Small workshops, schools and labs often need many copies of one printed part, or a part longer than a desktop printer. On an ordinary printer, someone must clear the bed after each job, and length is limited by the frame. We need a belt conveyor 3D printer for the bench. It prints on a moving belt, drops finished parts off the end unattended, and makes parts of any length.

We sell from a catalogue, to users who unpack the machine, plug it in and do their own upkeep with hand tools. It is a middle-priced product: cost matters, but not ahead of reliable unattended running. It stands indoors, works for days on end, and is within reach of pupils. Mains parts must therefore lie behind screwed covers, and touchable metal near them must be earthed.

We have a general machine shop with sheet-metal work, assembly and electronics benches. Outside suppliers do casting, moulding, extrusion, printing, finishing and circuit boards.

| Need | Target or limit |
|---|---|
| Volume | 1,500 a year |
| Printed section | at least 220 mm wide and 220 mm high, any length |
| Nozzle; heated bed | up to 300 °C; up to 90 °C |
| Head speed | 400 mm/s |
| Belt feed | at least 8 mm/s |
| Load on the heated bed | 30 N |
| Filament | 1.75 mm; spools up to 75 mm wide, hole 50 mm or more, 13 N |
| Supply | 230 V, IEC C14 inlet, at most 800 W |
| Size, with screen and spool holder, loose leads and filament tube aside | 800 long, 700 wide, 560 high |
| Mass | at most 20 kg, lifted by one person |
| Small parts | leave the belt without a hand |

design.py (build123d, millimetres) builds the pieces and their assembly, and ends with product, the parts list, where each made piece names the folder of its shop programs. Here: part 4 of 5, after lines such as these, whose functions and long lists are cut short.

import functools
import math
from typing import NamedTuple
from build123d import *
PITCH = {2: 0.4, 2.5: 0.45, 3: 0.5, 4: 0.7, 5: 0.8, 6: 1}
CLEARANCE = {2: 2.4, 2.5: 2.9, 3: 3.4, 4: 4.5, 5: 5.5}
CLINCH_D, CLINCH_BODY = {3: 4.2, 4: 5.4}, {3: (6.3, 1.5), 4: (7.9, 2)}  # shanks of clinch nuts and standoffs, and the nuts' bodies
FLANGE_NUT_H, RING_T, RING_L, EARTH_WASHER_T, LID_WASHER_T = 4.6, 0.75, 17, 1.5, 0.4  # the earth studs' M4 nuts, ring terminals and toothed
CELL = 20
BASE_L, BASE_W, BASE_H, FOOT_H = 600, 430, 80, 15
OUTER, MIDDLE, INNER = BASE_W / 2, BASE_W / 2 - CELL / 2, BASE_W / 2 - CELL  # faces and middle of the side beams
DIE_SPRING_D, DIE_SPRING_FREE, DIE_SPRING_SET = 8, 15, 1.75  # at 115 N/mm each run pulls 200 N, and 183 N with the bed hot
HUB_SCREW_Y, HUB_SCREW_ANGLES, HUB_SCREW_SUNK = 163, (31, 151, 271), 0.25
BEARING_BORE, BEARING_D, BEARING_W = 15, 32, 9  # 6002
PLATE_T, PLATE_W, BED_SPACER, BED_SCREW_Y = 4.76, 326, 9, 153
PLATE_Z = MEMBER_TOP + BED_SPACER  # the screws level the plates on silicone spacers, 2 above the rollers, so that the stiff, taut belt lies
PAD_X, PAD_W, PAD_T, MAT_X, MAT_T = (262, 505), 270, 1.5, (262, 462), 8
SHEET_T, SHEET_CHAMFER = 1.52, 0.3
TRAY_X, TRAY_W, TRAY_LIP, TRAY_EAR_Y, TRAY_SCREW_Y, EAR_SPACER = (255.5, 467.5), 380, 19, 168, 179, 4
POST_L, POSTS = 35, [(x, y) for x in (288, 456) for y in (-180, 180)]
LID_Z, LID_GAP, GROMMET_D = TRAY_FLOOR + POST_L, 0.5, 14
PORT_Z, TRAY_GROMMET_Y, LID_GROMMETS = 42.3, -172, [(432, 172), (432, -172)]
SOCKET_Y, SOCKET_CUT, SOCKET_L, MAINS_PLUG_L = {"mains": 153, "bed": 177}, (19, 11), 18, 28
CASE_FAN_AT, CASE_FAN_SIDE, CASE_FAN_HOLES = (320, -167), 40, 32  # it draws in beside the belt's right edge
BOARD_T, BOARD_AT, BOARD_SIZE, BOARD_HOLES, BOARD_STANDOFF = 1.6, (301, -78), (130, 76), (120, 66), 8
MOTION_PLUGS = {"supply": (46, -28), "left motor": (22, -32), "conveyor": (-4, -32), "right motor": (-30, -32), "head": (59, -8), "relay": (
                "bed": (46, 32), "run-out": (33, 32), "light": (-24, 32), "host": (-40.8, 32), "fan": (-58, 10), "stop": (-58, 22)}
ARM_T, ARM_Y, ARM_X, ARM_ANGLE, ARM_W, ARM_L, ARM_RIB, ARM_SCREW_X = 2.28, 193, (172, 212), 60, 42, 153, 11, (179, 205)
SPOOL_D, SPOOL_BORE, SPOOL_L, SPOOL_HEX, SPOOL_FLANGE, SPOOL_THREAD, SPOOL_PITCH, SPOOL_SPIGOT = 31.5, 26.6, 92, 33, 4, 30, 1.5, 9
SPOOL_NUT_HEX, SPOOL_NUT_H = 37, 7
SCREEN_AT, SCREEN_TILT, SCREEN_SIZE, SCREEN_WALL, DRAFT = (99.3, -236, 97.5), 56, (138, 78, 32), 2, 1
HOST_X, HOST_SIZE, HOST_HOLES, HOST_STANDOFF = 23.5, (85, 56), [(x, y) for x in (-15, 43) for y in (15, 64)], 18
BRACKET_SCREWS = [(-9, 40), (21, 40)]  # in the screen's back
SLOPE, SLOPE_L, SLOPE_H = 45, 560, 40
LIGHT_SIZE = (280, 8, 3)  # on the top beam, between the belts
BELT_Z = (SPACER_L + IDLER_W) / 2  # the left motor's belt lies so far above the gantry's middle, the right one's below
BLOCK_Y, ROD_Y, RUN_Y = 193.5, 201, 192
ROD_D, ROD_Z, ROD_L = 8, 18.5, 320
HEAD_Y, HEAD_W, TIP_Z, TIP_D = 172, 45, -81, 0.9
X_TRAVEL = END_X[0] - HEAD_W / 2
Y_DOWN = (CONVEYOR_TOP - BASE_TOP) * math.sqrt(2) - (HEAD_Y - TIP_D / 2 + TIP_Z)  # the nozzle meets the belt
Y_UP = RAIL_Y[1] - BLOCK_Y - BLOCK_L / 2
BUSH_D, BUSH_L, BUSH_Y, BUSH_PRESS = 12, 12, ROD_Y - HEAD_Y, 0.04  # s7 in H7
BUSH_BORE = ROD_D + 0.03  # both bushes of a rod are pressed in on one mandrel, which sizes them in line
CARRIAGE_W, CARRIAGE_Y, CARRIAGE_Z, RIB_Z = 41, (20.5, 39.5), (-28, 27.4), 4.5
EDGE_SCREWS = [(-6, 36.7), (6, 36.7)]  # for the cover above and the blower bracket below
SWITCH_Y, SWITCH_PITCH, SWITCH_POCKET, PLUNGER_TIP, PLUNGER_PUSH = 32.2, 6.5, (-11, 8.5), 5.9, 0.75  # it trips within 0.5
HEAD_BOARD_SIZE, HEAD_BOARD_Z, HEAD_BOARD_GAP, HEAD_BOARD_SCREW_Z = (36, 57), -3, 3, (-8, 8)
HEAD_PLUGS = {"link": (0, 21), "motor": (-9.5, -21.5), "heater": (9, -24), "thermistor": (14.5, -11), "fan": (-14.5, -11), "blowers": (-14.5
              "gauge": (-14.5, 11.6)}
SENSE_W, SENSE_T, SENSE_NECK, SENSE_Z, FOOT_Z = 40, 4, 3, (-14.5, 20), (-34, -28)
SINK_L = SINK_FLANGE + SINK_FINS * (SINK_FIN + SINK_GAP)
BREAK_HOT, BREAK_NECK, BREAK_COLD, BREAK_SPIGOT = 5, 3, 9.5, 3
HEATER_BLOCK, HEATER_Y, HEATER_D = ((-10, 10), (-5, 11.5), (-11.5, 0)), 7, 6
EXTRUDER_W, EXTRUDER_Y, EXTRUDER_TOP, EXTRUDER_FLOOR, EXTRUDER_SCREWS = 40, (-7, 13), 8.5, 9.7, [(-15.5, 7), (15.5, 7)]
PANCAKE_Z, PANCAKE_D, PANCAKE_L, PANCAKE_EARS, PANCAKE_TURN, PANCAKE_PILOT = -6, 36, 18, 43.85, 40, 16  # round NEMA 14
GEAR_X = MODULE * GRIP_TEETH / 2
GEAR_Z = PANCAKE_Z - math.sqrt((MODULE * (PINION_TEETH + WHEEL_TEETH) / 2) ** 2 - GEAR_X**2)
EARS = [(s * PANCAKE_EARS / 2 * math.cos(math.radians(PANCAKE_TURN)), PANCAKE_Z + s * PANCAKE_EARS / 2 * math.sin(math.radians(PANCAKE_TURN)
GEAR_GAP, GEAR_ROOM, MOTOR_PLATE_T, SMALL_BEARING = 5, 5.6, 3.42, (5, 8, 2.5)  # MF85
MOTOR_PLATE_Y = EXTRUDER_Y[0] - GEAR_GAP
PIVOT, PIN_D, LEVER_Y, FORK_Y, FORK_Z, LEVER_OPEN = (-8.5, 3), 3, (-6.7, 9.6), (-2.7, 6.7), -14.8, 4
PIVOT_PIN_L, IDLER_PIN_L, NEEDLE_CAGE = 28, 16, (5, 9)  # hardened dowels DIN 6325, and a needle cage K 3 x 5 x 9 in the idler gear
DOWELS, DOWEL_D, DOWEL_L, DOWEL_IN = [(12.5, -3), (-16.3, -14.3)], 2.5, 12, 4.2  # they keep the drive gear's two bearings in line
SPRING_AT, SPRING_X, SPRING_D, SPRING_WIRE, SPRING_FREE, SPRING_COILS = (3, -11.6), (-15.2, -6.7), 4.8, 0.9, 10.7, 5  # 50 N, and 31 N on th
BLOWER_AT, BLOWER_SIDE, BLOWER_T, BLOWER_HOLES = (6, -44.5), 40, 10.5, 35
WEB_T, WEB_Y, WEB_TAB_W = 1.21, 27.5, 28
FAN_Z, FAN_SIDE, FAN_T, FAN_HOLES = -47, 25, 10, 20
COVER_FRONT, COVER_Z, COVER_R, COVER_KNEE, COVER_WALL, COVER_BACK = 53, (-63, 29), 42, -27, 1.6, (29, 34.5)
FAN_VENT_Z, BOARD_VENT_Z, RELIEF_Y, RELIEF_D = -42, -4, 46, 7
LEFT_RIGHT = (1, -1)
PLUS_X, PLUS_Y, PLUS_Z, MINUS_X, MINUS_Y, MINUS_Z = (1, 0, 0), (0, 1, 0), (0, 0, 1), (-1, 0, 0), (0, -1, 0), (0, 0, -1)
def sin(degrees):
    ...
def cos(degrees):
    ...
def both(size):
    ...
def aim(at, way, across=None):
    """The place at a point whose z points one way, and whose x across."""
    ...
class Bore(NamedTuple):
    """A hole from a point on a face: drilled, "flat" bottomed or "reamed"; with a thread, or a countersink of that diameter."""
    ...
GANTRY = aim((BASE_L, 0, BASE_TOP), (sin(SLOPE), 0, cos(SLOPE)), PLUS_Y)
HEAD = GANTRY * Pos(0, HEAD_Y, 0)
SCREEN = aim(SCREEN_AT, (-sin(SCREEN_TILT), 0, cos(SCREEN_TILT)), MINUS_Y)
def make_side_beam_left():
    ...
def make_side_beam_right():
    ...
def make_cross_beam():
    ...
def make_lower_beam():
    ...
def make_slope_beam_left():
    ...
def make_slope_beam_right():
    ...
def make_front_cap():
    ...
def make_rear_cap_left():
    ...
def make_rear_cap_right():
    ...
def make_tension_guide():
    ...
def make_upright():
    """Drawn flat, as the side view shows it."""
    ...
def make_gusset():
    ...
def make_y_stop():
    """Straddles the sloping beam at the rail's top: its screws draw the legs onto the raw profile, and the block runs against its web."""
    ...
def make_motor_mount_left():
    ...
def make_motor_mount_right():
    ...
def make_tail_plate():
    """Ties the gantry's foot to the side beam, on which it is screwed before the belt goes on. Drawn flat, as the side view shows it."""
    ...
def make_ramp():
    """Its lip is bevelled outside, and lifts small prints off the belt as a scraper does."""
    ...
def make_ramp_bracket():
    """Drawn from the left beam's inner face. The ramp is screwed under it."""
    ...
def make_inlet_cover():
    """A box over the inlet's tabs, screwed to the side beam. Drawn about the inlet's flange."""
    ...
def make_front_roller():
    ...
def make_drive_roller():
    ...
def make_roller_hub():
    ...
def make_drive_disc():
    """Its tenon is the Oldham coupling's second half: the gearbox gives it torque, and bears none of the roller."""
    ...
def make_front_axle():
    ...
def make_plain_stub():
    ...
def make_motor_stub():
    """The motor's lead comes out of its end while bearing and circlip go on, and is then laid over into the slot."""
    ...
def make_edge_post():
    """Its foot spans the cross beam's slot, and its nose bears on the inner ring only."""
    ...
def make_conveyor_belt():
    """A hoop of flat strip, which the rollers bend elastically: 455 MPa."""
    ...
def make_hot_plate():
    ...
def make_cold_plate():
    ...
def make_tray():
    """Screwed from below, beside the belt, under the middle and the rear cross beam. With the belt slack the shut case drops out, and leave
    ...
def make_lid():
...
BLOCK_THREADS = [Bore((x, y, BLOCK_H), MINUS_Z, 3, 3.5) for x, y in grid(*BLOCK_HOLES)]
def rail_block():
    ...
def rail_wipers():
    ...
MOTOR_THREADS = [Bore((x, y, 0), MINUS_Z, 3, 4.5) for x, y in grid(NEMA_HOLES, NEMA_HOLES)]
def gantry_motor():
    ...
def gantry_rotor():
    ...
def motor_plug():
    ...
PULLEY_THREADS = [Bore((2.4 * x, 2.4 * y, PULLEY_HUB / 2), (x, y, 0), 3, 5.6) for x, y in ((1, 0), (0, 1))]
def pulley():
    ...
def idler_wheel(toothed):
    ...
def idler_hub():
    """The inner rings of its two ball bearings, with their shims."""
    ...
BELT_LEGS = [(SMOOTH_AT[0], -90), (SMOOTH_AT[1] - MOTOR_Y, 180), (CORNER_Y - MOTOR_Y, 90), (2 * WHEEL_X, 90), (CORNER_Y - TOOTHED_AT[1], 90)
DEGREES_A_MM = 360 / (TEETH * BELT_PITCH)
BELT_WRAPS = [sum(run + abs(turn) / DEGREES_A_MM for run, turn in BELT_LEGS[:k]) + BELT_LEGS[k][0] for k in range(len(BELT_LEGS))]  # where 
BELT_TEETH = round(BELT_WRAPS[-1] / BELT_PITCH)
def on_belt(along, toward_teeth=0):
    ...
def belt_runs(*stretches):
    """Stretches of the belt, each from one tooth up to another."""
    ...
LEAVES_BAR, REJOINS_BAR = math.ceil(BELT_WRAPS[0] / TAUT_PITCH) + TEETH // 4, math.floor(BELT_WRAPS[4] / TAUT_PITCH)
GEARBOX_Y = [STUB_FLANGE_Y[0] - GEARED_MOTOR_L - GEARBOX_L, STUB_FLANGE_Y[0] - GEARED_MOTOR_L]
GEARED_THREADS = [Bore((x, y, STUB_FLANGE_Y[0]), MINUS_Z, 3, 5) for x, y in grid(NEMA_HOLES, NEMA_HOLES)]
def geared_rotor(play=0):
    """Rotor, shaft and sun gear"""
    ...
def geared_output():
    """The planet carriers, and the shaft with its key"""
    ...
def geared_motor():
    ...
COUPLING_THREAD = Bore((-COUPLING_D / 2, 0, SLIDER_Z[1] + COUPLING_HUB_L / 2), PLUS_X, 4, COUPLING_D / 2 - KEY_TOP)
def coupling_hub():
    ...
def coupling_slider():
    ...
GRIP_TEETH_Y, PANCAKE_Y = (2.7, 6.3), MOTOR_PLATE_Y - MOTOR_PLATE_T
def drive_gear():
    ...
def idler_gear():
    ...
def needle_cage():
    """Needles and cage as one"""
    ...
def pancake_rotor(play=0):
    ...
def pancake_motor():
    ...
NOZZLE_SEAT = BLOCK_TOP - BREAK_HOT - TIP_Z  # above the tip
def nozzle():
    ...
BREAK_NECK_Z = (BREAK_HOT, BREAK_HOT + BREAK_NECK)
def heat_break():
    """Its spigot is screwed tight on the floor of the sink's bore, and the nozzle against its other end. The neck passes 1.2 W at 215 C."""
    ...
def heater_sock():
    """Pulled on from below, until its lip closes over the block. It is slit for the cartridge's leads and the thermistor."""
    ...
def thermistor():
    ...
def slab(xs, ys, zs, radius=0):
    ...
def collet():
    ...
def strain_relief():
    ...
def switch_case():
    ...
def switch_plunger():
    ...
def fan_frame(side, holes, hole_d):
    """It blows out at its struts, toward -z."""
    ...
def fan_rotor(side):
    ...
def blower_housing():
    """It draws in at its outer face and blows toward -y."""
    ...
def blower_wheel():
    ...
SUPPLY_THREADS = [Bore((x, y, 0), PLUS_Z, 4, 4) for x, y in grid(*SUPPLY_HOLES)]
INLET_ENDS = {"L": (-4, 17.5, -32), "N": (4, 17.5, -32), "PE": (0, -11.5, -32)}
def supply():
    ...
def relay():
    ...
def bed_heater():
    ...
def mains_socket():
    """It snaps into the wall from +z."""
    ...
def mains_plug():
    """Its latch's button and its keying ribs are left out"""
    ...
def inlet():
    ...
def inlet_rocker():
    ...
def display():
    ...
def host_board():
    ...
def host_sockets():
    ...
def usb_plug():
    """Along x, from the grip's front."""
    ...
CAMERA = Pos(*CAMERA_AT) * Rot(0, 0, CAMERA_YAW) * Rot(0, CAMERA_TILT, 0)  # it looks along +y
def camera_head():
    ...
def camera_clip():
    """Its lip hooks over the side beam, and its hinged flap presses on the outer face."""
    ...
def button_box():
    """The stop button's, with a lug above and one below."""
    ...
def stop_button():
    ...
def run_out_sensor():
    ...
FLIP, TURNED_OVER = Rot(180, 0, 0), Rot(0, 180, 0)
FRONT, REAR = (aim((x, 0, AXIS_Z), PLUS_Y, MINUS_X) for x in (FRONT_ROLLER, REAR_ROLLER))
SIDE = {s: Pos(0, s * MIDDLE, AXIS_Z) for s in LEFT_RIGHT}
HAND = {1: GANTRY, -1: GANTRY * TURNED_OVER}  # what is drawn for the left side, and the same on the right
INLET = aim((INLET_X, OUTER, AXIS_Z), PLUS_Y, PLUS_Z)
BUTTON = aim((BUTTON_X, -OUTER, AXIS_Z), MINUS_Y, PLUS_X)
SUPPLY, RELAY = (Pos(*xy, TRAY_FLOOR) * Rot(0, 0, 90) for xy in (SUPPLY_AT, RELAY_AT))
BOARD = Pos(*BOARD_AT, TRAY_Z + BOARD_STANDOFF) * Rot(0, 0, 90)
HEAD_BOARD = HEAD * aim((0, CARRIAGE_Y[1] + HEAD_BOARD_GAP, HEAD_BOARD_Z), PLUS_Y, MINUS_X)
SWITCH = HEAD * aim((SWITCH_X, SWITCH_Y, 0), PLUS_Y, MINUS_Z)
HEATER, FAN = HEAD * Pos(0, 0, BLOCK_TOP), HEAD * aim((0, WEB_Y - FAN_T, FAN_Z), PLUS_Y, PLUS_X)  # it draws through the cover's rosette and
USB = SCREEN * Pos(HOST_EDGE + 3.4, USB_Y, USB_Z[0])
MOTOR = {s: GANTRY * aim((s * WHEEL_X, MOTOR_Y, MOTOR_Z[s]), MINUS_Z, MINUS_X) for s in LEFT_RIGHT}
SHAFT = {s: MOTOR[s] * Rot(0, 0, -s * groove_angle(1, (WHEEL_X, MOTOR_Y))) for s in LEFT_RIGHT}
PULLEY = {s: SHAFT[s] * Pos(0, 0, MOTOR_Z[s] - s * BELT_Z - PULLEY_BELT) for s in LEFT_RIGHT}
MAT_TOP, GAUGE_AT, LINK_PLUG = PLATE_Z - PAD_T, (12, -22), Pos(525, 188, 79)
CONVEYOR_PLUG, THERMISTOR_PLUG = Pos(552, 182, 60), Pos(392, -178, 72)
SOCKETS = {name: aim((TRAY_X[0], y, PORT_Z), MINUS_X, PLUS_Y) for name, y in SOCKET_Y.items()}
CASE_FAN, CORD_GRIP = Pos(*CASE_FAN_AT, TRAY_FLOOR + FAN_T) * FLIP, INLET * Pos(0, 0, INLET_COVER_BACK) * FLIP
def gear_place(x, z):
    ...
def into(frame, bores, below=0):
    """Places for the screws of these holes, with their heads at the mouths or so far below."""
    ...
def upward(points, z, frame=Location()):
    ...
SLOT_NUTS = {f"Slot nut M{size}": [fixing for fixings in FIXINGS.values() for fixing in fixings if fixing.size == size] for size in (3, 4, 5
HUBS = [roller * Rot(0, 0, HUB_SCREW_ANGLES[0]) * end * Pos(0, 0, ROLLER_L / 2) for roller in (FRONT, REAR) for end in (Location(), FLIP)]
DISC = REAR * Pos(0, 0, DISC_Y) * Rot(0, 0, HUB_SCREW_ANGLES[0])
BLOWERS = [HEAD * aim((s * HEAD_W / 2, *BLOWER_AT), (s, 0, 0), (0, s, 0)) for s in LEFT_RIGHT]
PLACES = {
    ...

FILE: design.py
    "Extruder screw": into(HEAD, SENSE_HOLES[4:6]),
    "Motor dowel": into(HEAD, DOWEL_SEATS, DOWEL_IN),
    "Heater set screw": [HEATER * Pos(HEATER_HOLES[2].at) * Pos(0, 0, 3 - (HEATER_H - HEATER_D) / 2 - 0.02)],
    "Thermistor": into(HEATER, HEATER_HOLES[3:]),
    "Tube collet": [HEAD * Pos(0, 0, EXTRUDER_TOP)],
    "Gear bearing": [HEAD * aim((GEAR_X, y, GEAR_Z), way) for y, way in ((EXTRUDER_FLOOR, PLUS_Y), (MOTOR_PLATE_Y, MINUS_Y))],
    "Pivot pin": [HEAD * aim((PIVOT[0], EXTRUDER_Y[1], PIVOT[1]), MINUS_Y)],
    "Spring screw": [HEAD * aim((SPRING_X[0] - 5, *SPRING_AT), MINUS_X)],
    "Motor spacer": [HEAD * aim((x, EXTRUDER_Y[0], z), MINUS_Y) for x, z in (*EARS, PIVOT)],  # the one on the pivot pin keeps the lever in the body
    "Pancake screw": [HEAD * aim((x, PANCAKE_Y - 2, z), MINUS_Y) for x, z in EARS],
    "Switch screw": upward([(x, 0) for x in both(SWITCH_PITCH)], 5.8, SWITCH),
    "Head board spacer": upward(HEAD_BOARD_HOLES, -HEAD_BOARD_GAP, HEAD_BOARD),
    "Head board screw": upward(HEAD_BOARD_HOLES, BOARD_T, HEAD_BOARD),
    "Fan screw": [HEAD * aim((x, WEB_Y - FAN_T, z), MINUS_Y) for x, z in FAN_SCREWS],
    "Fan nut": [HEAD * aim((x, WEB_Y + WEB_T, z), PLUS_Y) for x, z in FAN_SCREWS],
    "Blower screw": [HEAD * aim((s * (HEAD_W / 2 + BLOWER_T), *BLOWER_TOP_SCREW), (s, 0, 0)) for s in LEFT_RIGHT],
    "Blower nut": [HEAD * aim((s * (HEAD_W / 2 - WEB_T), *BLOWER_TOP_SCREW), (-s, 0, 0)) for s in LEFT_RIGHT],
    "Duct screw": [HEAD * aim((s * (HEAD_W / 2 + BLOWER_T), y, z), (s, 0, 0)) for s in LEFT_RIGHT for y, z in BLOWER_LOW_SCREWS],
    "Tab screw": [place * FLIP for place in upward(EDGE_SCREWS, CARRIAGE_Z[0] - WEB_T, HEAD)],
    "Cover screw": upward(EDGE_SCREWS, COVER_Z[1] + 0.02, HEAD),
    # screen
    "Host standoff": upward(HOST_HOLES, 0, SCREEN),
    "Host screw": upward(HOST_HOLES, HOST_STANDOFF + BOARD_T, SCREEN),
    "Screen nut": [SCREEN * aim(at, way) for at, way in wall_screws(SCREEN_WALL + SHEET_T)] + upward(BRACKET_SCREWS, SHEET_T, SCREEN),
    "Case screw": into(SCREEN, SCREEN_CASE_HOLES),
    "Screen screw": [place * FLIP for place in upward(BRACKET_SCREWS, -ARM_T, SCREEN)],
}
PLACES["Idler bearings"] = PLACES["Toothed idler"] + PLACES["Smooth idler"]


# ================================================================ Words for the product's lists
def xyz(vector):
    return [round(v, 4) for v in Vector(vector)]


def spot(frame, *point):
    return xyz((frame * Pos(*point)).position)


def toward(frame, way=PLUS_Z):
    return xyz((frame * Pos(way)).position - frame.position)


def copies(name, side=0):
    return [f"{name}-{k}" for k, place in enumerate(PLACES[name], 1) if side * place.position.Y >= 0]


def numbered(name, *numbers):
    return [f"{name}-{k}" for k in numbers]


def firsts(*names):
    return [f"{name}-1" for name in names]


def put(names, way=None, travel=60, frame=Location()):
    step = {"put": [names] if isinstance(names, str) else names}
    return {**step, "from": toward(frame, way), "travel": travel} if way else step


def fit(name, travel=25, side=0, only=None, way=PLUS_Z):
    """The steps that bring a piece's copies in along their own axes."""
    ways = {}
    for k, place in enumerate(PLACES[name], 1):
        if side * place.position.Y >= 0 and (not only or k in only):
            ways.setdefault(tuple(toward(place, way)), []).append(f"{name}-{k}")
    return [put(names, along, travel) for along, names in ways.items()]


def group(name, way, travel, steps, frame=Location()):
    return [{"group": name, "steps": steps}, put(f"@{name}", way, travel, frame)]


def load_nuts(beam, way, frame=Location()):
    """Its hammer nuts go into the bare beam's slots from one end."""
    return put([f"{name}-{k}" for name, fixings in SLOT_NUTS.items() for k, f in enumerate(fixings, 1) if f.beam == beam], way, BASE_L + CELL, frame)


def threads(bores, male=False, pitch=None):
    return [{"male": male, "d": b.d, "pitch": pitch or PITCH[b.d], "from": xyz(b.at), "to": xyz(Vector(b.at) + Vector(b.along) * b.depth)} for b in bores]


def bought(name, material, finish, grams, **more):
    return {"bought": name, "material": material, "finish": finish, "grams": grams, **more}


def joint(name, kind, on, moves, place, way=PLUS_Z, **more):
    return {"name": name, "type": kind, "on": on, "moves": moves, "at": xyz(place.position), "axis": toward(place, way), **more}


def cable(d, *points, finish="black rubber"):
    """Through points of the frame, or (body, point); each is passed in the direction from the one before to the one after."""
    points = [point if isinstance(point[0], str) else ("frame", point) for point in points]
    path = [Vector(*point) for _, point in points]
    legs = [(b - a).normalized() for a, b in zip(path, path[1:])]
    ways = [(a + b).normalized() for a, b in zip(legs[:1] + legs, legs + legs[-1:])]
    return {"d": d, "finish": finish, "through": [[body, xyz(point), xyz(way)] for (body, _), point, way in zip(points, path, ways)]}


def in_head(*points):
    return [("head", spot(HEAD, *point)) for point in points]


def in_gantry(*points):
    return [spot(GANTRY, *point) for point in points]


def board_plug(name, shift=0, rise=14):
    """Down into a plug of the motion board."""
    x, y = MOTION_PLUGS[name]
    return [spot(BOARD, x + shift, y, BOARD_T + z) for z in (rise, 0)]


def into_terminal(shift):
    """Down beside the motion board, and into the side of its screw terminal."""
    x, y = MOTION_PLUGS["supply"]
    return [spot(BOARD, x + shift, y - out, BOARD_T + z) for out, z in ((12.5, 13), (10.5, 5.5), (4.5, 3))]


def head_plug(name, pin=(0, 0)):
    """Up out of a plug of the head board."""
    x, y = HEAD_PLUGS[name]
    return [("head", spot(HEAD_BOARD, x + pin[0], y + pin[1], BOARD_T + z)) for z in (0, 4)]


def through_lid(k, dx=0, dy=0):
    x, y = LID_GROMMETS[k]
    return [(x + dx, y + dy, LID_Z + z) for z in (6, -6)]


def terminal(frame, end):
    """In from beyond the end, onto a screw terminal of the supply or the relay."""
    return [spot(frame, end[0] + math.copysign(14, end[0]), end[1], end[2] + 1.5), spot(frame, end[0], end[1], end[2] + 1)]


def earth_ring(k):
    """Out of a ring terminal's sleeve."""
    return [spot(PLACES["Ring terminal"][k - 1], RING_L + run, 0, 1.65) for run in (0, 6)]


def tie(place, across, high):
    """A cable tie, drawn as a loop about the place's z."""
    return cable(1, *[spot(place, across / 2 * cos(a), high / 2 * sin(a), 0) for a in range(0, 361, 45)], finish="black plastic")


def from_inlet(name):
    """From a tab of the inlet to the cord grip, under the cover."""
    x, y, z = INLET_ENDS[name]
    return [spot(INLET, x, y, z), spot(INLET, 0.8 * x, 0.8 * y, z - 3), spot(INLET, 0.5 * x, 0.4 * y, z - 1), spot(CORD_GRIP, 0.3 * x, -0.1 * y, -9)]


def from_socket(name, pole):
    """Out of the back of a mains socket, into the case: earth in the middle."""
    return [spot(SOCKETS[name], 5 * pole, 0, -SOCKET_L - run) for run in (0, 4)]


def into_plug(name):
    return [spot(SOCKETS[name], 0, 0, MAINS_PLUG_L + run) for run in (8, 0)]


def out_of(plug, way):
    """Out of one end of a plug that lies in a lead."""
    return [spot(plug, way * (LINK_PLUG_L / 2 + run), 0, 0) for run in (0, 4)]

def belt_cord(side):
    """The belt's glass cord, from clamp to clamp."""
    wheels = ["idler 7", "left motor", "idler 1", "idler 2", "idler 3"] if side > 0 else ["idler 8", "right motor", "idler 4", "idler 5", "idler 6"]
    carriers = ["crossbar", "frame", "frame", "frame", "crossbar"]
    wraps = [(body, at + abs(turn) / DEGREES_A_MM * k / 2) for wheel, carrier, at, (_, turn) in zip(wheels, carriers, BELT_WRAPS, BELT_LEGS) for k, body in enumerate((carrier, wheel, carrier))]
    stations = [("head", GRIP_X[0]), *wraps, ("head", BELT_WRAPS[-1] - GRIP_X[0])]
    ahead = lambda at: xyz((Vector(on_belt(at + 0.01)) - Vector(on_belt(at))).normalized())
    return {"d": 0.4, "finish": "black rubber", "through": [[body, spot(HAND[side], *on_belt(at), BELT_Z), toward(HAND[side], ahead(at))] for body, at in stations]}


if __name__ == "__main__":
    assembly = Compound(children=[
        SIDE[1] * make_side_beam_left(),  # Side beam left-1
        SIDE[-1] * make_side_beam_right(),  # Side beam right-1
        *[place * make_cross_beam() for place in PLACES["Cross beam"]],  # Cross beam
        *[SIDE[s] * make_front_cap() for s in LEFT_RIGHT],  # Front cap
        SIDE[1] * Pos(BASE_L, 0, 0) * make_rear_cap_left(),  # Rear cap left-1
        SIDE[-1] * Pos(BASE_L, 0, 0) * make_rear_cap_right(),  # Rear cap right-1
        *[place * make_tension_guide() for place in PLACES["Tension guide"]],  # Tension guide
        *[place * make_upright() for place in PLACES["Upright"]],  # Upright
        Location() * make_ramp(),  # Ramp-1
        *[place * make_ramp_bracket() for place in PLACES["Ramp bracket"]],  # Ramp bracket
        *[place * clinch_nut(4) for place in PLACES["Ramp nut"]],  # Ramp nut
        *[place * make_tail_plate() for place in PLACES["Tail plate"]],  # Tail plate
        *[place * rubber_foot() for place in PLACES["Foot"]],  # Foot

        FRONT * make_front_roller(),  # Front roller-1
        REAR * make_drive_roller(),  # Drive roller-1
        *[place * make_roller_hub() for place in HUBS],  # Roller hub
        *[place * tube(BEARING_D, 21, BEARING_W, 0.3) for place in PLACES["Bearing outer ring"]],  # Bearing outer ring
        *[place * tube(20.4, BEARING_BORE, BEARING_W) for place in PLACES["Bearing outer ring"]],  # Bearing inner ring
        *[place * circlip() for place in HUBS],  # Circlip
        FRONT * make_front_axle(),  # Front axle-1
        REAR * make_motor_stub(),  # Motor stub-1
        REAR * FLIP * make_plain_stub(),  # Plain stub-1
        REAR * geared_motor(),  # Conveyor motor-1
        REAR * geared_rotor(),  # Conveyor rotor-1
        REAR * Rot(0, 0, HUB_SCREW_ANGLES[0]) * geared_output(),  # Gearbox output-1
        DISC * coupling_hub(),  # Coupling hub-1
        DISC * coupling_slider(),  # Coupling slider-1
        DISC * make_drive_disc(),  # Drive disc-1
        Location() * make_conveyor_belt(),  # Conveyor belt-1
        *[place * tube(DIE_SPRING_D, 4.2, DIE_SPRING_FREE - DIE_SPRING_SET) for place in PLACES["Tension spring"]],  # Tension spring
        *[place * make_edge_post() for place in PLACES["Edge post"]],  # Edge post
        *[place * track_roller() for place in PLACES["Edge roller"]],  # Edge roller
        *[place * track_roller_ring() for place in PLACES["Edge roller"]],  # Edge roller ring
        Pos(0, 0, PLATE_Z) * make_cold_plate(),  # Cold plate-1
        Pos(0, 0, PLATE_Z) * make_hot_plate(),  # Hot plate-1
        Pos(0, 0, MAT_TOP) * bed_heater(),  # Bed heater-1
        Pos(0, 0, MAT_TOP - MAT_T) * slab(MAT_X, both(PAD_W - 10), (0, MAT_T)),  # Insulation mat-1
        *[place * tube(16, 4.3, BED_SPACER, 0.5) for place in PLACES["Bed spacer"]],  # Bed spacer

        Location() * make_tray(),  # Tray-1
        Location() * make_lid(),  # Lid-1
        SUPPLY * supply(),  # Power supply-1
        RELAY * relay(),  # Bed relay-1
        BOARD * make_motion_board(),  # Motion board-1
        INLET * inlet(),  # Mains inlet-1
        INLET * inlet_rocker(),  # Mains rocker-1
        INLET * make_inlet_cover(),  # Inlet cover-1
        CORD_GRIP * cord_grip(),  # Cord grip-1
        *[place * mains_socket() for place in PLACES["Mains socket"]],  # Mains socket
        *[place * mains_plug() for place in PLACES["Mains plug"]],  # Mains plug
        CASE_FAN * fan_frame(CASE_FAN_SIDE, CASE_FAN_HOLES, CLEARANCE[3]),  # Case fan-1
        CASE_FAN * fan_rotor(CASE_FAN_SIDE),  # Case fan rotor-1
        *[place * tube(12, 4.3, EAR_SPACER, 0.2) for place in PLACES["Ear spacer"]],  # Ear spacer
        *[place * grommet() for place in PLACES["Grommet"]],  # Grommet
        *[place * lid_post() for place in PLACES["Lid post"]],  # Lid post
        *[place * tube(CLINCH_D[3], 3, BOARD_STANDOFF) for place in PLACES["Board standoff"]],  # Board standoff
        *[place * clinch_nut(4) for place in PLACES["Relay nut"]],  # Relay nut
        *[place * clinch_nut(3) for place in PLACES["Post nut"]],  # Post nut
        *[place * ring_terminal() for place in PLACES["Ring terminal"]],  # Ring terminal
        *[place * tube(12, 4.3, EARTH_WASHER_T) for place in PLACES["Earth washer"]],  # Earth washer
        *[place * tube(6, 3.2, LID_WASHER_T) for place in PLACES["Lid washer"]],  # Lid washer
        LINK_PLUG * link_plug(2),  # Link plug-1
        CONVEYOR_PLUG * link_plug(3),  # Conveyor plug-1
        THERMISTOR_PLUG * link_plug(1),  # Thermistor plug-1

        GANTRY * aim((MIDDLE, 0, 0), PLUS_Z, PLUS_Y) * make_slope_beam_left(),  # Slope beam left-1
        GANTRY * aim((-MIDDLE, 0, 0), PLUS_Z, PLUS_Y) * make_slope_beam_right(),  # Slope beam right-1
        GANTRY * Pos(-INNER, CELL / 2, CELL / 2) * make_lower_beam(),  # Lower beam-1
        *[place * make_gusset() for place in PLACES["Gusset"]],  # Gusset
        *[place * make_y_stop() for place in PLACES["Y stop"]],  # Y stop
        *[place * end_plug() for place in PLACES["End plug"]],  # End plug
        *[place * tie_saddle() for place in PLACES["Tie saddle"]],  # Tie saddle
        GANTRY * aim((0, SLOPE_L - CELL, 0), MINUS_Y, PLUS_X) * slab(both(LIGHT_SIZE[0]), both(LIGHT_SIZE[1]), (0, LIGHT_SIZE[2]), 1),  # Light bar-1
        *[place * rail() for place in PLACES["Rail"]],  # Rail
        *[place * rail_block() for place in PLACES["Rail block"]],  # Rail block
        *[place * rail_wipers() for place in PLACES["Rail block"]],  # Rail wipers
        GANTRY * make_motor_mount_left(),  # Motor mount left-1
        GANTRY * make_motor_mount_right(),  # Motor mount right-1
        *[MOTOR[s] * gantry_motor() for s in LEFT_RIGHT],  # Gantry motor
        *[MOTOR[s] * motor_plug() for s in LEFT_RIGHT],  # Motor plug
        *[SHAFT[s] * gantry_rotor() for s in LEFT_RIGHT],  # Gantry rotor
        *[PULLEY[s] * pulley() for s in LEFT_RIGHT],  # Pulley
        *[place * idler_wheel(True) for place in PLACES["Toothed idler"]],  # Toothed idler
        *[place * idler_wheel(False) for place in PLACES["Smooth idler"]],  # Smooth idler
        *[place * idler_hub() for place in PLACES["Idler bearings"]],  # Idler bearings
        *[place * make_idler_spacer() for place in PLACES["Idler spacer"]],  # Idler spacer
        *[HAND[s] * belt_runs((LEAVES_BAR, REJOINS_BAR)) for s in LEFT_RIGHT],  # Timing belt
        *[HAND[s] * belt_runs((FIRST_TOOTH, LEAVES_BAR), (REJOINS_BAR, BELT_TEETH - FIRST_TOOTH)) for s in LEFT_RIGHT],  # Timing belt ends

        *[HAND[s] * make_crossbar_end() for s in LEFT_RIGHT],  # Crossbar end
        *[place * pin(ROD_D - 0.01, ROD_L, 0.5) for place in PLACES["Rod"]],  # Rod
        *[place * make_long_spacer() for place in PLACES["Long spacer"]],  # Long spacer

        HEAD * make_head_carriage(),  # Head carriage-1
        *[place * tube(BUSH_D + BUSH_PRESS, BUSH_BORE, BUSH_L, 0.4) for place in PLACES["Bush"]],  # Bush
        *[place * make_belt_clamp() for place in PLACES["Belt clamp"]],  # Belt clamp
        HEAD * make_sensing_plate(),  # Sensing plate-1
        HEAD * aim((GAUGE_AT[0], NECK_Y, GAUGE_AT[1]), MINUS_Y, PLUS_X) * slab(both(7), both(9), (0, 0.3)),  # Strain gauge-1
        HEAD * Pos(0, 0, FOOT_Z[0] - SINK_L) * make_heat_sink(),  # Heat sink-1
        HEATER * Pos(0, 0, -BREAK_HOT) * heat_break(),  # Heat break-1
        HEATER * make_heater_block(),  # Heater block-1
        HEATER * heater_sock(),  # Heater sock-1
        HEATER * aim(HEATER_HOLES[0].at, MINUS_X) * pin(HEATER_D - 0.04, HEATER_HOLES[0].depth, 0.3),  # Heater cartridge-1
        PLACES["Thermistor"][0] * thermistor(),  # Thermistor-1
        HEAD * Pos(0, 0, TIP_Z) * nozzle(),  # Nozzle-1
        HEAD * make_extruder_body(),  # Extruder body-1
        HEAD * make_extruder_lever(),  # Extruder lever-1
        HEAD * aim((SPRING_X[0], *SPRING_AT), PLUS_X) * make_lever_spring(),  # Lever spring-1
        gear_place(GEAR_X, GEAR_Z) * drive_gear(),  # Drive gear-1
        gear_place(-GEAR_X, GEAR_Z) * idler_gear(),  # Idler gear-1
        gear_place(-GEAR_X, GEAR_Z) * Pos(0, 0, (sum(FORK_Y) - NEEDLE_CAGE[1]) / 2) * needle_cage(),  # Needle cage-1
        gear_place(-GEAR_X, GEAR_Z) * Pos(0, 0, (sum(LEVER_Y) - IDLER_PIN_L) / 2) * pin(PIN_D, IDLER_PIN_L, 0.3),  # Idler pin-1
        PLACES["Pivot pin"][0] * pin(PIN_D, PIVOT_PIN_L, 0.3),  # Pivot pin-1
        *[place * small_bearing() for place in PLACES["Gear bearing"]],  # Gear bearing
        HEAD * aim((0, MOTOR_PLATE_Y, 0), MINUS_Y, PLUS_X) * make_motor_plate(),  # Motor plate-1
        *[place * tube(6, 3.2, GEAR_GAP, 0.2) for place in PLACES["Motor spacer"]],  # Motor spacer
        *[place * pin(DOWEL_D, DOWEL_L, 0.25) for place in PLACES["Motor dowel"]],  # Motor dowel
        gear_place(0, PANCAKE_Z) * pancake_motor(),  # Feed motor-1
        gear_place(0, PANCAKE_Z) * pancake_rotor(),  # Feed rotor-1
        PLACES["Tube collet"][0] * collet(),  # Tube collet-1
        HEAD * make_blower_bracket(),  # Blower bracket-1
        HEAD * make_duct(),  # Duct-1
        FAN * fan_frame(FAN_SIDE, FAN_HOLES, 2.8),  # Hot end fan-1
        FAN * fan_rotor(FAN_SIDE),  # Fan rotor-1
        *[place * blower_housing() for place in BLOWERS],  # Blower
        *[place * blower_wheel() for place in BLOWERS],  # Blower wheel
        SWITCH * switch_case(),  # Home switch-1
        SWITCH * switch_plunger(),  # Switch plunger-1
        HEAD_BOARD * make_head_board(),  # Head board-1
        *[place * tube(6, 3.2, HEAD_BOARD_GAP, 0.2) for place in PLACES["Head board spacer"]],  # Head board spacer
        HEAD * make_head_cover(),  # Head cover-1
        HEAD * Pos(0, RELIEF_Y, COVER_Z[1] - 0.03) * strain_relief(),  # Strain relief-1

        Location() * make_spool_arm(),  # Spool arm-1
        SPOOL * make_spool_tube(),  # Spool tube-1
        SPOOL * Pos(0, 0, -ARM_T) * Rot(180, 0, 30) * make_spool_nut(),  # Spool nut-1
        GANTRY * run_out_sensor(),  # Run-out sensor-1
        Location() * make_screen_bracket(),  # Screen bracket-1
        SCREEN * make_screen_back(),  # Screen back-1
        SCREEN * make_screen_case(),  # Screen case-1
        SCREEN * display(),  # Display-1
        SCREEN * host_board(),  # Host computer-1
        SCREEN * host_sockets(),  # Host sockets-1
        *[place * tube(CLINCH_D[3], 3, HOST_STANDOFF) for place in PLACES["Host standoff"]],  # Host standoff
        *[place * clinch_nut(3) for place in PLACES["Screen nut"]],  # Screen nut
        USB * usb_plug(),  # Camera plug-1
        CAMERA * camera_head(),  # Camera-1
        Location() * camera_clip(),  # Camera clip-1
        BUTTON * button_box(),  # Button box-1
        BUTTON * stop_button(),  # Stop button-1

        *[place * slot_nut(3) for place in PLACES["Slot nut M3"]],  # Slot nut M3
        *[place * slot_nut(4) for place in PLACES["Slot nut M4"]],  # Slot nut M4
        *[place * slot_nut(5) for place in PLACES["Slot nut M5"]],  # Slot nut M5
        *[place * flange_nut() for place in PLACES["Earth nut"]],  # Earth nut
        *[place * nut(3, 5.5, 2.4, 1.6) for place in PLACES["Inlet nut"]],  # Inlet nut
        *[place * nut(3, 5.5, 2.4, 1.6) for place in PLACES["Case fan nut"]],  # Case fan nut
        *[place * nut(2, 4, 1.6) for place in PLACES["Blower nut"]],  # Blower nut
        *[place * nut(2.5, 5, 2) for place in PLACES["Fan nut"]],  # Fan nut
        *[place * nut(5, 8, 4.7, 1.5) for place in PLACES["Corner nut"]],  # Corner nut
        *[place * cap_screw(5, 25) for place in PLACES["Member screw"]],  # Member screw
        *[place * cap_screw(5, 25) for place in PLACES["Slope screw"]],  # Slope screw
        *[place * cap_screw(4, 20) for place in PLACES["Guide screw"]],  # Guide screw
        *[place * cap_screw(5, 16) for place in PLACES["Front cap screw"]],  # Front cap screw
        *[place * cap_screw(4, 45) for place in PLACES["Tension screw"]],  # Tension screw
        *[place * cap_screw(5, 22) for place in PLACES["Edge screw"]],  # Edge screw
        *[place * cap_screw(5, 20) for place in PLACES["Rear cap screw"]],  # Rear cap screw
        *[place * cap_screw(3, 8) for place in PLACES["Rail screw"]],  # Rail screw
        *[place * cap_screw(3, 16) for place in PLACES["Sensor screw"]],  # Sensor screw
        *[place * cap_screw(3, 12) for place in PLACES["Extruder screw"]],  # Extruder screw
        *[place * cap_screw(3, 16) for place in PLACES["Pancake screw"]],  # Pancake screw
        *[place * cap_screw(2, 10) for place in PLACES["Switch screw"]],  # Switch screw
        *[place * cap_screw(2, 14) for place in PLACES["Blower screw"]],  # Blower screw
        *[place * cap_screw(2.5, 16) for place in PLACES["Fan screw"]],  # Fan screw
        *[place * button_screw(4, 10) for place in PLACES["Foot screw"]],  # Foot screw
        *[place * button_screw(4, 10) for place in PLACES["Button screw"]],  # Button screw
        *[place * button_screw(4, 10) for place in PLACES["Stop screw"]],  # Stop screw
        *[place * button_screw(4, 14) for place in PLACES["Earth screw"]],  # Earth screw
        *[place * button_screw(4, 6) for place in PLACES["Ramp screw"]],  # Ramp screw
        *[place * button_screw(4, 6) for place in PLACES["Ramp floor screw"]],  # Ramp floor screw
        *[place * button_screw(4, 8) for place in PLACES["Inlet cover screw"]],  # Inlet cover screw
        *[place * button_screw(4, 8) for place in PLACES["Arm screw"]],  # Arm screw
        *[place * button_screw(4, 8) for place in PLACES["Bracket screw"]],  # Bracket screw
        *[place * button_screw(4, 8) for place in PLACES["Frame earth screw"]],  # Frame earth screw
        *[place * button_screw(4, 6) for place in PLACES["Tray screw"]],  # Tray screw
        *[place * button_screw(4, 10) for place in PLACES["Ear screw"]],  # Ear screw
        *[place * button_screw(4, 8) for place in PLACES["Tail screw"]],  # Tail screw
        *[place * button_screw(4, 8) for place in PLACES["Gusset screw"]],  # Gusset screw
        *[place * button_screw(4, 8) for place in PLACES["Mount screw"]],  # Mount screw
        *[place * button_screw(4, 8) for place in PLACES["Gantry screw"]],  # Gantry screw
        *[place * button_screw(4, 8) for place in PLACES["Relay screw"]],  # Relay screw
        *[place * button_screw(4, 5) for place in PLACES["Supply screw"]],  # Supply screw
        *[place * button_screw(5, 8) for place in PLACES["Upright screw"]],  # Upright screw
        *[place * button_screw(5, 55) for place in PLACES["Corner axle"]],  # Corner axle
        *[place * button_screw(3, 8) for place in PLACES["Saddle screw"]],  # Saddle screw
        *[place * button_screw(3, 8) for place in PLACES["Stub screw"]],  # Stub screw
        *[place * button_screw(3, 8) for place in PLACES["Belt clamp screw"]],  # Belt clamp screw
        *[place * button_screw(3, 16) for place in PLACES["Case fan screw"]],  # Case fan screw
        *[place * button_screw(3, 6) for place in PLACES["Board screw"]],  # Board screw
        *[place * button_screw(3, 6) for place in PLACES["Lid screw"]],  # Lid screw
        *[place * button_screw(3, 6) for place in PLACES["Motor screw"]],  # Motor screw
        *[place * button_screw(3, 6) for place in PLACES["Block screw"]],  # Block screw
        *[place * button_screw(3, 6) for place in PLACES["Host screw"]],  # Host screw
        *[place * button_screw(3, 6) for place in PLACES["Case screw"]],  # Case screw
        *[place * button_screw(3, 6) for place in PLACES["Screen screw"]],  # Screen screw
        *[place * button_screw(3, 10) for place in PLACES["Head board screw"]],  # Head board screw
        *[place * button_screw(2.5, 6) for place in PLACES["Tab screw"]],  # Tab screw
        *[place * button_screw(2.5, 6) for place in PLACES["Cover screw"]],  # Cover screw
        *[place * sunk_screw(4, 18) for place in PLACES["Bed screw"]],  # Bed screw
        *[place * sunk_screw(4, 16) for place in PLACES["Plate earth screw"]],  # Plate earth screw
        *[place * sunk_screw(3, 10) for place in PLACES["Front roller screw"]],  # Front roller screw
        *[place * sunk_screw(3, 10) for place in PLACES["Drive roller screw"]],  # Drive roller screw
        *[place * sunk_screw(3, 10) for place in PLACES["Sink screw"]],  # Sink screw
        *[place * sunk_screw(3, 10) for place in PLACES["Clamp screw"]],  # Clamp screw
        *[place * sunk_screw(3, 30) for place in PLACES["Inlet screw"]],  # Inlet screw
        *[place * sunk_screw(5, 45) for place in PLACES["Idler axle"]],  # Idler axle
        *[place * set_screw(5, 8) for place in PLACES["Stub set screw"]],  # Stub set screw
        *[place * set_screw(4, 8) for place in PLACES["Coupling set screw"]],  # Coupling set screw
        *[place * set_screw(3, 5) for place in PLACES["Pulley set screw"]],  # Pulley set screw
        *[place * set_screw(3, 3) for place in PLACES["Rod set screw"]],  # Rod set screw
        *[place * set_screw(3, 3) for place in PLACES["Heater set screw"]],  # Heater set screw
        *[place * set_screw(6, 5) for place in PLACES["Spring screw"]],  # Spring screw
        *[place * tapping_screw(2.2, 16) for place in PLACES["Duct screw"]],  # Duct screw
    ])

    BLACK_ANODISED, BLACK_POWDER, BLACK_PLASTIC = "black anodised", "black paint", "black plastic"
    PROFILE, PLATE, SHEET, STEEL_SHEET, STEEL_BAR = "aluminium 6063-T6", "aluminium 6061-T6", "aluminium 5052-H32", "steel DC01", "free-cutting steel 11SMnPb30"
    MADE = {
        (PROFILE, BLACK_ANODISED): ["Side beam left", "Side beam right", "Cross beam", "Lower beam", "Slope beam left", "Slope beam right", "Sensing plate"],
        (PLATE, BLACK_ANODISED): ["Front cap", "Rear cap left", "Rear cap right", "Tension guide", "Y stop", "Crossbar end", "Head carriage", "Extruder body", "Extruder lever", "Motor plate",
                                  "Idler spacer", "Long spacer", "Edge post"],
        (PLATE, "aluminium"): ["Front roller", "Drive roller", "Roller hub", "Drive disc", "Hot plate", "Cold plate", "Heat sink"],
        (SHEET, BLACK_POWDER): ["Upright", "Gusset", "Ramp", "Lid", "Blower bracket", "Inlet cover"],
        (STEEL_SHEET, BLACK_POWDER): ["Tray", "Motor mount left", "Motor mount right", "Screen back", "Tail plate", "Ramp bracket"],
        (STEEL_SHEET, "blackened steel"): ["Belt clamp"],
        ("structural steel S355", BLACK_POWDER): ["Spool arm", "Screen bracket"],
        (STEEL_BAR, "blackened steel"): ["Front axle", "Motor stub", "Plain stub"],
        ("ABS", BLACK_PLASTIC): ["Head cover", "Screen case", "Spool tube", "Spool nut"],
        ("PA12", "#c9cbe0 plastic"): ["Duct"],
        ("stainless spring steel 301", "#2b2b2d paint"): ["Conveyor belt"],
        ("copper", "nickel"): ["Heater block"],
        ("spring steel", "spring steel"): ["Lever spring"],
        ("FR4", "green plastic"): ["Motion board", "Head board"],
    }
    pieces = {name: {"folder": name.lower().replace(" ", "_"), "material": material, "finish": finish} for (material, finish), names in MADE.items() for name in names}
    pieces["Conveyor belt"]["flexible"] = True
    pieces["Spool tube"]["threads"] = threads([Bore((0, 0, -SPOOL_RELIEF), MINUS_Z, SPOOL_THREAD, SPOOL_SPIGOT - SPOOL_RELIEF)], True, SPOOL_PITCH)
    pieces["Spool nut"]["threads"] = threads([Bore((0, 0, 0), PLUS_Z, SPOOL_THREAD, SPOOL_NUT_H)], False, SPOOL_PITCH)
    pieces["Heat sink"]["threads"] = threads([Bore((0, 0, 0), PLUS_Z, 6, SINK_BORES[0].thread_depth)])
    pieces["Heater block"]["threads"] = threads([Bore((0, 0, 0), MINUS_Z, 6, HEATER_H)])

    # Set screws, and the screws of the crossbar, the head, the rollers and the bed, go in with medium thread lock; the heater's set screw goes in dry.
    STANDARD = {
        "ISO4762 M5x25": ["Member screw", "Slope screw"], "ISO4762 M4x20": ["Guide screw"], "ISO4762 M5x16": ["Front cap screw"], "ISO4762 M4x45": ["Tension screw"],
        "ISO4762 M5x20": ["Rear cap screw"], "ISO4762 M5x22": ["Edge screw"], "ISO4762 M3x8": ["Rail screw"], "ISO4762 M3x16": ["Sensor screw", "Pancake screw"], "ISO4762 M3x12": ["Extruder screw"],
        "ISO4762 M2x10": ["Switch screw"], "ISO4762 M2x14": ["Blower screw"], "ISO4762 M2.5x16": ["Fan screw"], "ISO7380 M4x10": ["Foot screw", "Stop screw", "Ear screw", "Button screw"],
        "ISO7380 M4x14": ["Earth screw"], "ISO7380 M4x6": ["Ramp screw", "Ramp floor screw", "Tray screw"], "ISO7380 M3x16": ["Case fan screw"],
        "ISO7380 M4x8": ["Inlet cover screw", "Arm screw", "Bracket screw", "Frame earth screw", "Tail screw", "Gusset screw", "Mount screw", "Gantry screw", "Relay screw"], "ISO7380 M4x5": ["Supply screw"],
        "ISO7380 M5x8": ["Upright screw"], "ISO7380 M5x55": ["Corner axle"], "ISO7380 M3x8": ["Saddle screw", "Stub screw", "Belt clamp screw"],
        "ISO7380 M3x6": ["Board screw", "Lid screw", "Motor screw", "Block screw", "Host screw", "Case screw", "Screen screw"], "ISO7380 M3x10": ["Head board screw"],
        "ISO7380 M2.5x6": ["Tab screw", "Cover screw"], "ISO10642 M4x18": ["Bed screw"], "ISO10642 M4x16": ["Plate earth screw"],
        "ISO10642 M3x10": ["Front roller screw", "Drive roller screw", "Sink screw", "Clamp screw"], "ISO10642 M3x30": ["Inlet screw"],
        "ISO10642 M5x45": ["Idler axle"], "ISO4026 M5x8": ["Stub set screw"], "ISO4026 M4x8": ["Coupling set screw"], "ISO4026 M3x5": ["Pulley set screw"],
        "ISO4026 M3x3": ["Rod set screw", "Heater set screw"], "ISO4026 M6x5": ["Spring screw"], "TAPPING 2.2x16": ["Duct screw"],
        "ISO4032 M2": ["Blower nut"], "ISO4032 M2.5": ["Fan nut"], "ISO10511 M3": ["Inlet nut", "Case fan nut"], "ISO7040 M5": ["Corner nut"],
        "CLINCH M3": ["Post nut", "Screen nut"], "CLINCH M4": ["Relay nut", "Ramp nut"], "STANDOFF M3x8": ["Board standoff"], "STANDOFF M3x18": ["Host standoff"], "ISO2338 2.5x12": ["Motor dowel"],
    }
    PLATED = ["Member screw", "Lid screw", "Earth screw", "Plate earth screw", "Frame earth screw", "Post nut", "Screen nut", "Relay nut", "Ramp nut", "Board standoff", "Host standoff"]
    pieces |= {name: {"bought": size, "finish": "zinc steel" if name in PLATED else "blackened steel"} for size, names in STANDARD.items() for name in names}
    pieces |= {name: {"bought": "BEARING 6002"} for name in ("Bearing outer ring", "Bearing inner ring")}

    GEARED_MOTOR = "NEMA 17 stepper motor 42 x 40, 0.4 N m, 1.5 A, with planetary gearbox 50:1, keyed shaft 8, leads and M3 threads in its back"
    STEPPER = "NEMA 17 stepper motor 42 x 48, 0.55 N m, 2 A, D shaft 5 x 32, with power-off brake 36 x 30, 0.4 N m, 24 V 4 W, and one socket for both"
    FEED_MOTOR = "round NEMA 14 stepper motor 36 x 18, 0.1 N m, 1 A, with pinion of 10 teeth, module 0.5"
    RAIL = "profile rail and carriage miniature 12, standard, 420 long, 2.84 kN"
    TIMING_BELT = "timing belt GT2, 6 wide, open, 1658 long, glass cord"
    IDLER, GEAR_SET = "GT2 idler pulley on ball bearings, 20 teeth or smooth, bore 5", "dual-drive extruder gears, hardened, 50 and 17 teeth, module 0.5"
    BLOWER, AXIAL_FAN = "radial blower fan 40 x 40 x 10, 24 V 2 W", "axial fan 25 x 25 x 10, 24 V 1 W"
    COUPLING, CASE_AXIAL_FAN = "Oldham coupling size 32, 10 N m: hub with bore 8, keyway and set screw, and acetal slider", "axial fan 40 x 40 x 10, 24 V 2 W, 11 m3/h"
    MICROSWITCH, MAINS = "miniature limit switch with pin plunger and solder pins, 1 A", "mains inlet module IEC C14 with two-pole rocker switch and 5 A fuse, 250 V"
    TRACK_ROLLER = "track roller LR50/5, 5 x 17 x 7, double-row ball bearing with a thick outer ring, sealed"
    HOST, WEBCAM = "single-board computer 85 x 56, 5 V 5 W, with USB and network sockets", "USB webcam 1080p, 5 V 1 W, with clip"
    STOP_BUTTON = "latching red stop button in a yellow box 46 x 46 x 40 with lugs, released by a turn, opening contact 24 V 1 A, with socket"
    pieces |= {
        "Foot": bought("tapered rubber foot 17.5 x 15 with steel washer, screw hole M4", "rubber", "black rubber", 3.3),
        "Edge roller": bought(TRACK_ROLLER, "bearing steel", "ground steel", 8),
        "Edge roller ring": bought(TRACK_ROLLER, "bearing steel", "ground steel", 2),
        "Circlip": bought("shaft circlip DIN 471 15 x 1, groove 14.3 x 1.1", "spring steel", "blackened spring steel", 0.72),

        "Conveyor motor": bought(GEARED_MOTOR, "steel", BLACK_POWDER, 420, threads=threads(GEARED_THREADS)),
        "Conveyor rotor": bought(GEARED_MOTOR, "steel", "ground steel", 60),
        "Gearbox output": bought(GEARED_MOTOR, "steel", "ground steel", 120),
        "Coupling hub": bought(COUPLING, "aluminium 6061", "aluminium", 26, threads=threads([COUPLING_THREAD])),
        "Coupling slider": bought(COUPLING, "pom", BLACK_PLASTIC, 11),
        "Tension spring": bought("die spring, outside 8, for a 4 mm rod, free length 15, 115 N/mm, 345 N at 3 mm", "spring steel", "spring steel", 2.5),
        "Bed heater": bought("silicone heating pad 243 x 270, 230 V 550 W, self-adhesive, with thermistor, thermostat, thermal fuse and a sheathed three-core lead", "silicone", "#b5482a rubber", 140),
        "Insulation mat": bought("melamine foam insulation mat 200 x 260 x 8, self-adhesive, 200 C", "foam", "grey rubber", 12),
        "Bed spacer": bought("silicone bed levelling spacer M4, outside 16, 10 high and squeezed to 9 with 100 N", "silicone", "black rubber", 2.1),
        "Earth nut": bought("serrated flange nut M4, class 8, zinc plated", "steel, class 8", "zinc steel", 1.46, threads=threads([Bore((0, 0, 0), PLUS_Z, 4, FLANGE_NUT_H)])),
        "Earth washer": bought("toothed contact washer M4, 12 outside", "spring steel", "zinc steel", 0.8),
        "Lid washer": bought("toothed washer M3, 6 outside", "spring steel", "zinc steel", 0.06),
        "Ring terminal": bought("crimp ring terminal M4, 0.5-1.5 mm2, with a nylon sleeve for 105 C", "copper, tinned", "tin", 0.64),
        "Link plug": bought("keyed and latched wire-to-wire plug and socket, 4 poles, pitch 3, 8.5 A", "pa6", BLACK_PLASTIC, 2),
        "Conveyor plug": bought("keyed and latched wire-to-wire plug and socket, 6 poles, pitch 3, 8.5 A", "pa6", BLACK_PLASTIC, 3),
        "Thermistor plug": bought("keyed and latched wire-to-wire plug and socket, 2 poles, pitch 3, 8.5 A", "pa6", BLACK_PLASTIC, 1.2),
        "Mains socket": bought("touch-proof coded mains connector, snap-in panel half for a 19 x 11 cut-out, 3 poles with leading earth, 250 V 16 A", "pa6", BLACK_PLASTIC, 4),
        "Mains plug": bought("touch-proof coded mains connector, latching cable half with cord clamp, 3 poles with leading earth, 250 V 16 A", "pa6", BLACK_PLASTIC, 8),
        "Case fan": bought(CASE_AXIAL_FAN, "pbt", BLACK_PLASTIC, 8),
        "Case fan rotor": bought(CASE_AXIAL_FAN, "pbt", BLACK_PLASTIC, 7),
        "Ear spacer": bought("aluminium round spacer M4 x 4, plain, outside 12", "aluminium", "plain aluminium", 1.06),
        "Light bar": bought("LED light bar 280 x 8, 24 V 3 W, white, self-adhesive, with socket", "pc", "white plastic", 9),
        "Power supply": bought("enclosed power supply 24 V 200 W, 8.8 A, 215 x 115 x 30", "aluminium", "aluminium", 660, threads=threads(SUPPLY_THREADS)),
        "Bed relay": bought("solid state relay 10 A, 24 to 380 V AC, control 3 to 32 V DC", "white plastic, potted", "white plastic", 103),
        "Mains inlet": bought(MAINS, "pa6", BLACK_PLASTIC, 28),
        "Mains rocker": bought(MAINS, "pc", "red plastic", 1.5),
        "Cord grip": bought("strain relief bushing, hole 11.1 x 10, round cord 6", "pa6", BLACK_PLASTIC, 1.17),
        "Grommet": bought("rubber grommet for a 14 mm hole, 14 x 10, 1.5 mm panel", "rubber", "black rubber", 1.06, flexible=True),
        "Lid post": bought("male-female hexagon standoff M3 x 35 + 6, 5.5 across flats, brass", "brass", "brass", 7.8,
                           threads=threads([Bore((0, 0, 0), MINUS_Z, 3, 6)], True) + threads([Bore((0, 0, POST_L), MINUS_Z, 3, 6)])),
        "End plug": bought("end cap for profile 20 x 40, with ribbed pegs", "pa6", BLACK_PLASTIC, 2.4),
        "Tie saddle": bought("cable tie saddle 12 x 11, screw hole M3", "pa6", BLACK_PLASTIC, 0.7),
        "Rail": bought(RAIL, "bearing steel", "ground steel", 273),
        "Rail block": bought(RAIL, "bearing steel", "#3a3c40 paint", 33, threads=threads(BLOCK_THREADS)),
        "Rail wipers": bought(RAIL, "pom", "#e0452f plastic", 1.2),
        "Gantry motor": bought(STEPPER, "laminated steel", BLACK_POWDER, 480, threads=threads(MOTOR_THREADS)),
        "Gantry rotor": bought(STEPPER, "steel", "ground steel", 70),
        "Motor plug": bought(STEPPER, "pa6", "white plastic", 0.7),
        "Pulley": bought("timing pulley GT2, 20 teeth, 6 mm belt, bore 5", "aluminium 6061", "aluminium", 6, threads=threads(PULLEY_THREADS)),
        "Toothed idler": bought(IDLER, "aluminium 6061", "aluminium", 2.5),
        "Smooth idler": bought(IDLER, "aluminium 6061", "aluminium", 2.5),
        "Idler bearings": bought(IDLER, "bearing steel", "ground steel", 1.5),
        "Timing belt": bought(TIMING_BELT, "rubber", "black rubber", 10, flexible=True),
        "Timing belt ends": bought(TIMING_BELT, "rubber", "black rubber", 2.6, flexible=True),
        "Rod": bought("linear shaft 8 h6 x 320, hardened and chromed", "hardened shaft steel", "chrome", 126),
        "Bush": bought("sintered bronze bush 8 x 12 x 12", "sintered bronze SINT-A50, oil-soaked", "bronze, brass-coloured", 4.98),
        "Strain gauge": bought("foil strain gauge, full bridge 1000 ohm, 7 x 9", "polyimide", "#c98a2b plastic", 0.03),
        "Heat break": bought("hot end heat break, M6 at both ends, neck 2.8, polished bore 2 for 1.75 filament", "titanium grade 5", "stainless steel", 1.7,
                             threads=threads([Bore((0, 0, 0), PLUS_Z, 6, BREAK_HOT), Bore((0, 0, BREAK_NECK_Z[1]), PLUS_Z, 6, BREAK_COLD)], True)),
        "Heater sock": bought("silicone sock for a heater block 20 x 16.5 x 11.5, 300 C", "silicone", "black rubber", 1.5, flexible=True),
        "Heater cartridge": bought("cartridge heater 6 x 20, 24 V 85 W", "stainless steel", "stainless steel", 3),
        "Thermistor": bought("NTC thermistor 100 k in an M3 stud, 350 C", "brass", "brass", 0.9, threads=threads([Bore((0, 0, 0), MINUS_Z, 3, 3.2)], True)),
        "Nozzle": bought("hardened steel nozzle 0.4, M6, for 1.75 filament", "tool steel", "nickel", 2.6, threads=threads([Bore((0, 0, NOZZLE_SEAT), MINUS_Z, 6, 6)], True)),
        "Drive gear": bought(GEAR_SET, "steel", "ground steel", 12),
        "Idler gear": bought(GEAR_SET, "steel", "ground steel", 2.3),
        "Gear bearing": bought("flanged ball bearing MF85, 5 x 8 x 2.5", "bearing steel", "ground steel", 0.6),
        "Needle cage": bought("needle roller and cage assembly K 3 x 5 x 9, greased", "bearing steel", "ground steel", 0.4),
        "Idler pin": bought(f"hardened dowel pin DIN 6325, {PIN_D} m6 x {IDLER_PIN_L}", "bearing steel", "ground steel", 0.9),
        "Pivot pin": bought(f"hardened dowel pin DIN 6325, {PIN_D} m6 x {PIVOT_PIN_L}", "bearing steel", "ground steel", 1.5),
        "Motor spacer": bought("aluminium round spacer M3 x 5, plain, outside 6", "aluminium", "plain aluminium", 0.27),
        "Head board spacer": bought("aluminium round spacer M3 x 3, plain, outside 6", "aluminium", "plain aluminium", 0.16),
        "Feed motor": bought(FEED_MOTOR, "laminated steel", BLACK_POWDER, 62),
        "Feed rotor": bought(FEED_MOTOR, "steel", "ground steel", 13),
        "Tube collet": bought("press-in tube collet for 4 mm PTFE tube, with a barbed ring", "pom", BLACK_PLASTIC, 0.2),
        "Hot end fan": bought(AXIAL_FAN, "pbt", BLACK_PLASTIC, 3.5),
        "Fan rotor": bought(AXIAL_FAN, "pbt", BLACK_PLASTIC, 3),
        "Blower": bought(BLOWER, "pbt", BLACK_PLASTIC, 9),
        "Blower wheel": bought(BLOWER, "pbt", "#26272a plastic", 6),
        "Home switch": bought(MICROSWITCH, "pbt", BLACK_PLASTIC, 0.5),
        "Switch plunger": bought(MICROSWITCH, "pbt", "white plastic", 0.01),
        "Strain relief": bought("ribbed rubber strain relief for a 7 mm hole, 4 mm cable", "rubber", "black rubber", 0.5, flexible=True),
        "Run-out sensor": bought("filament run-out and clog sensor with a pulse output and socket, 5 V", "abs", BLACK_PLASTIC, 14),
        "Display": bought("touch screen display 4.3 inch, 800 x 480, 5 V 2 W", "glass", "#15151c plastic", 62),
        "Host computer": bought(HOST, "FR4", "green plastic", 32),
        "Host sockets": bought(HOST, "steel", "nickel", 10),
        "Camera plug": bought("USB-A plug, moulded on its lead", "pvc", "#3b3b3e plastic", 5),
        "Camera": bought(WEBCAM, "abs", "#3b3d42 plastic", 22),
        "Camera clip": bought(WEBCAM, "abs", BLACK_PLASTIC, 26),
        "Button box": bought(STOP_BUTTON, "pc", "#e8b81c plastic", 70),
        "Stop button": bought(STOP_BUTTON, "pc", "red plastic", 12),
        **{f"Slot nut M{size}": bought(f"hammer nut for profile 20, slot 6, M{size}, steel", "mild steel", "zinc steel", grams, threads=threads([Bore((0, 0, 1.3), MINUS_Z, size, 4.4)]))
           for size, grams in ((3, 1.4), (4, 1.2), (5, 1))},
    }

    SIDES = {1: "left", -1: "right"}
    WHEELS = copies("Toothed idler") + copies("Smooth idler")
    ON_CROSSBAR = {3: (1, 1), 6: (-1, 1), 7: (1, -1), 8: (-1, -1)}  # idlers: their belt, and their turn as the head goes left
    AT_CORNERS = {1: 1, 2: 1, 4: -1, 5: -1}  # idlers: their belt
    # Each timing belt is one length. It is drawn as the part on the frame and the two ends that ride on the crossbar
    bodies = {
        "frame": firsts("Side beam left"),
        "drive roller": [*firsts("Drive roller", "Drive disc", "Coupling slider", "Coupling hub", "Coupling set screw", "Gearbox output"), *numbered("Roller hub", 3, 4),
                         *numbered("Bearing outer ring", 3, 4), *copies("Drive roller screw")],
        "conveyor rotor": firsts("Conveyor rotor"),
        "front roller": [*firsts("Front roller"), *numbered("Roller hub", 1, 2), *numbered("Bearing outer ring", 1, 2), *copies("Front roller screw")],
        **{f"edge roller {k}": [roller] for k, roller in enumerate(copies("Edge roller"), 1)},
        **{f"{SIDES[s]} motor": [f"Gantry rotor-{k}", f"Pulley-{k}", *copies("Pulley set screw", s)] for k, s in enumerate(LEFT_RIGHT, 1)},
        "crossbar": [*[copy for name in ("Crossbar end", "Rail block", "Rail wipers", "Timing belt ends") for copy in numbered(name, 1, 2)], *numbered("Idler bearings", *ON_CROSSBAR),
                     *[copy for name in ("Rod", "Rod set screw", "Block screw", "Idler axle", "Long spacer") for copy in copies(name)]],
        **{f"idler {k}": [wheel] for k, wheel in enumerate(WHEELS, 1)},
        "head": [*firsts("Head carriage", "Sensing plate", "Strain gauge", "Heat sink", "Heat break", "Heater block", "Heater sock", "Heater cartridge", "Nozzle", "Extruder body", "Lever spring", "Motor plate",
                         "Feed motor", "Tube collet", "Blower bracket", "Duct", "Hot end fan", "Fan rotor", "Home switch", "Head board", "Head cover", "Strain relief"),
                 *numbered("Blower", 1, 2), *numbered("Blower wheel", 1, 2),
                 *[copy for name in ("Bush", "Belt clamp", "Belt clamp screw", "Motor dowel") for copy in copies(name)],
                 *[copy for name in ("Clamp screw", "Sink screw", "Extruder screw", "Heater set screw", "Thermistor", "Gear bearing", "Pivot pin", "Spring screw", "Motor spacer", "Pancake screw",
                                     "Switch screw", "Head board spacer", "Head board screw", "Fan screw", "Fan nut", "Blower screw", "Blower nut", "Duct screw", "Tab screw", "Cover screw") for copy in copies(name)]],
        "drive gear": firsts("Drive gear"),
        "feed rotor": firsts("Feed rotor"),
        "lever": firsts("Extruder lever", "Idler pin"),
        "idler gear": firsts("Idler gear", "Needle cage"),
        "plunger": firsts("Switch plunger"),
    }
    joints = [
        joint("conveyor", "hinge", "frame", "drive roller", REAR, MINUS_Z),
        joint("conveyor rotor", "hinge", "frame", "conveyor rotor", REAR * Pos(0, 0, GEARBOX_Y[1]), MINUS_Z),
        joint("front roller", "hinge", "frame", "front roller", FRONT, MINUS_Z),
        *[joint(f"edge roller {k}", "hinge", "frame", f"edge roller {k}", place) for k, place in enumerate(PLACES["Edge roller"], 1)],
        joint("y", "slide", "frame", "crossbar", GANTRY * Pos(0, BLOCK_Y, 0), PLUS_Y, range=[round(Y_DOWN, 2), Y_UP]),
        joint("x", "slide", "crossbar", "head", HEAD * Pos(0, BUSH_Y, 0), PLUS_X, range=[-X_TRAVEL, X_TRAVEL]),
        *[joint(f"{SIDES[s]} motor", "hinge", "frame", f"{SIDES[s]} motor", MOTOR[s], MINUS_Z) for s in LEFT_RIGHT],
        *[joint(f"idler {k}", "hinge", "crossbar" if k in ON_CROSSBAR else "frame", f"idler {k}", place) for k, place in enumerate(PLACES["Idler bearings"], 1)],
        joint("feed", "hinge", "head", "drive gear", gear_place(GEAR_X, GEAR_Z), MINUS_Z),
        joint("feed rotor", "hinge", "head", "feed rotor", gear_place(0, PANCAKE_Z) * Pos(0, 0, PANCAKE_Y), MINUS_Z),
        joint("lever", "hinge", "head", "lever", gear_place(*PIVOT), range=[0, LEVER_OPEN]),
        joint("idler gear", "hinge", "lever", "idler gear", gear_place(-GEAR_X, GEAR_Z), MINUS_Z),
        joint("plunger", "slide", "head", "plunger", SWITCH * Pos(-1.5, PLUNGER_TIP, 2.9), MINUS_Y, range=[0, 0.85]),
    ]
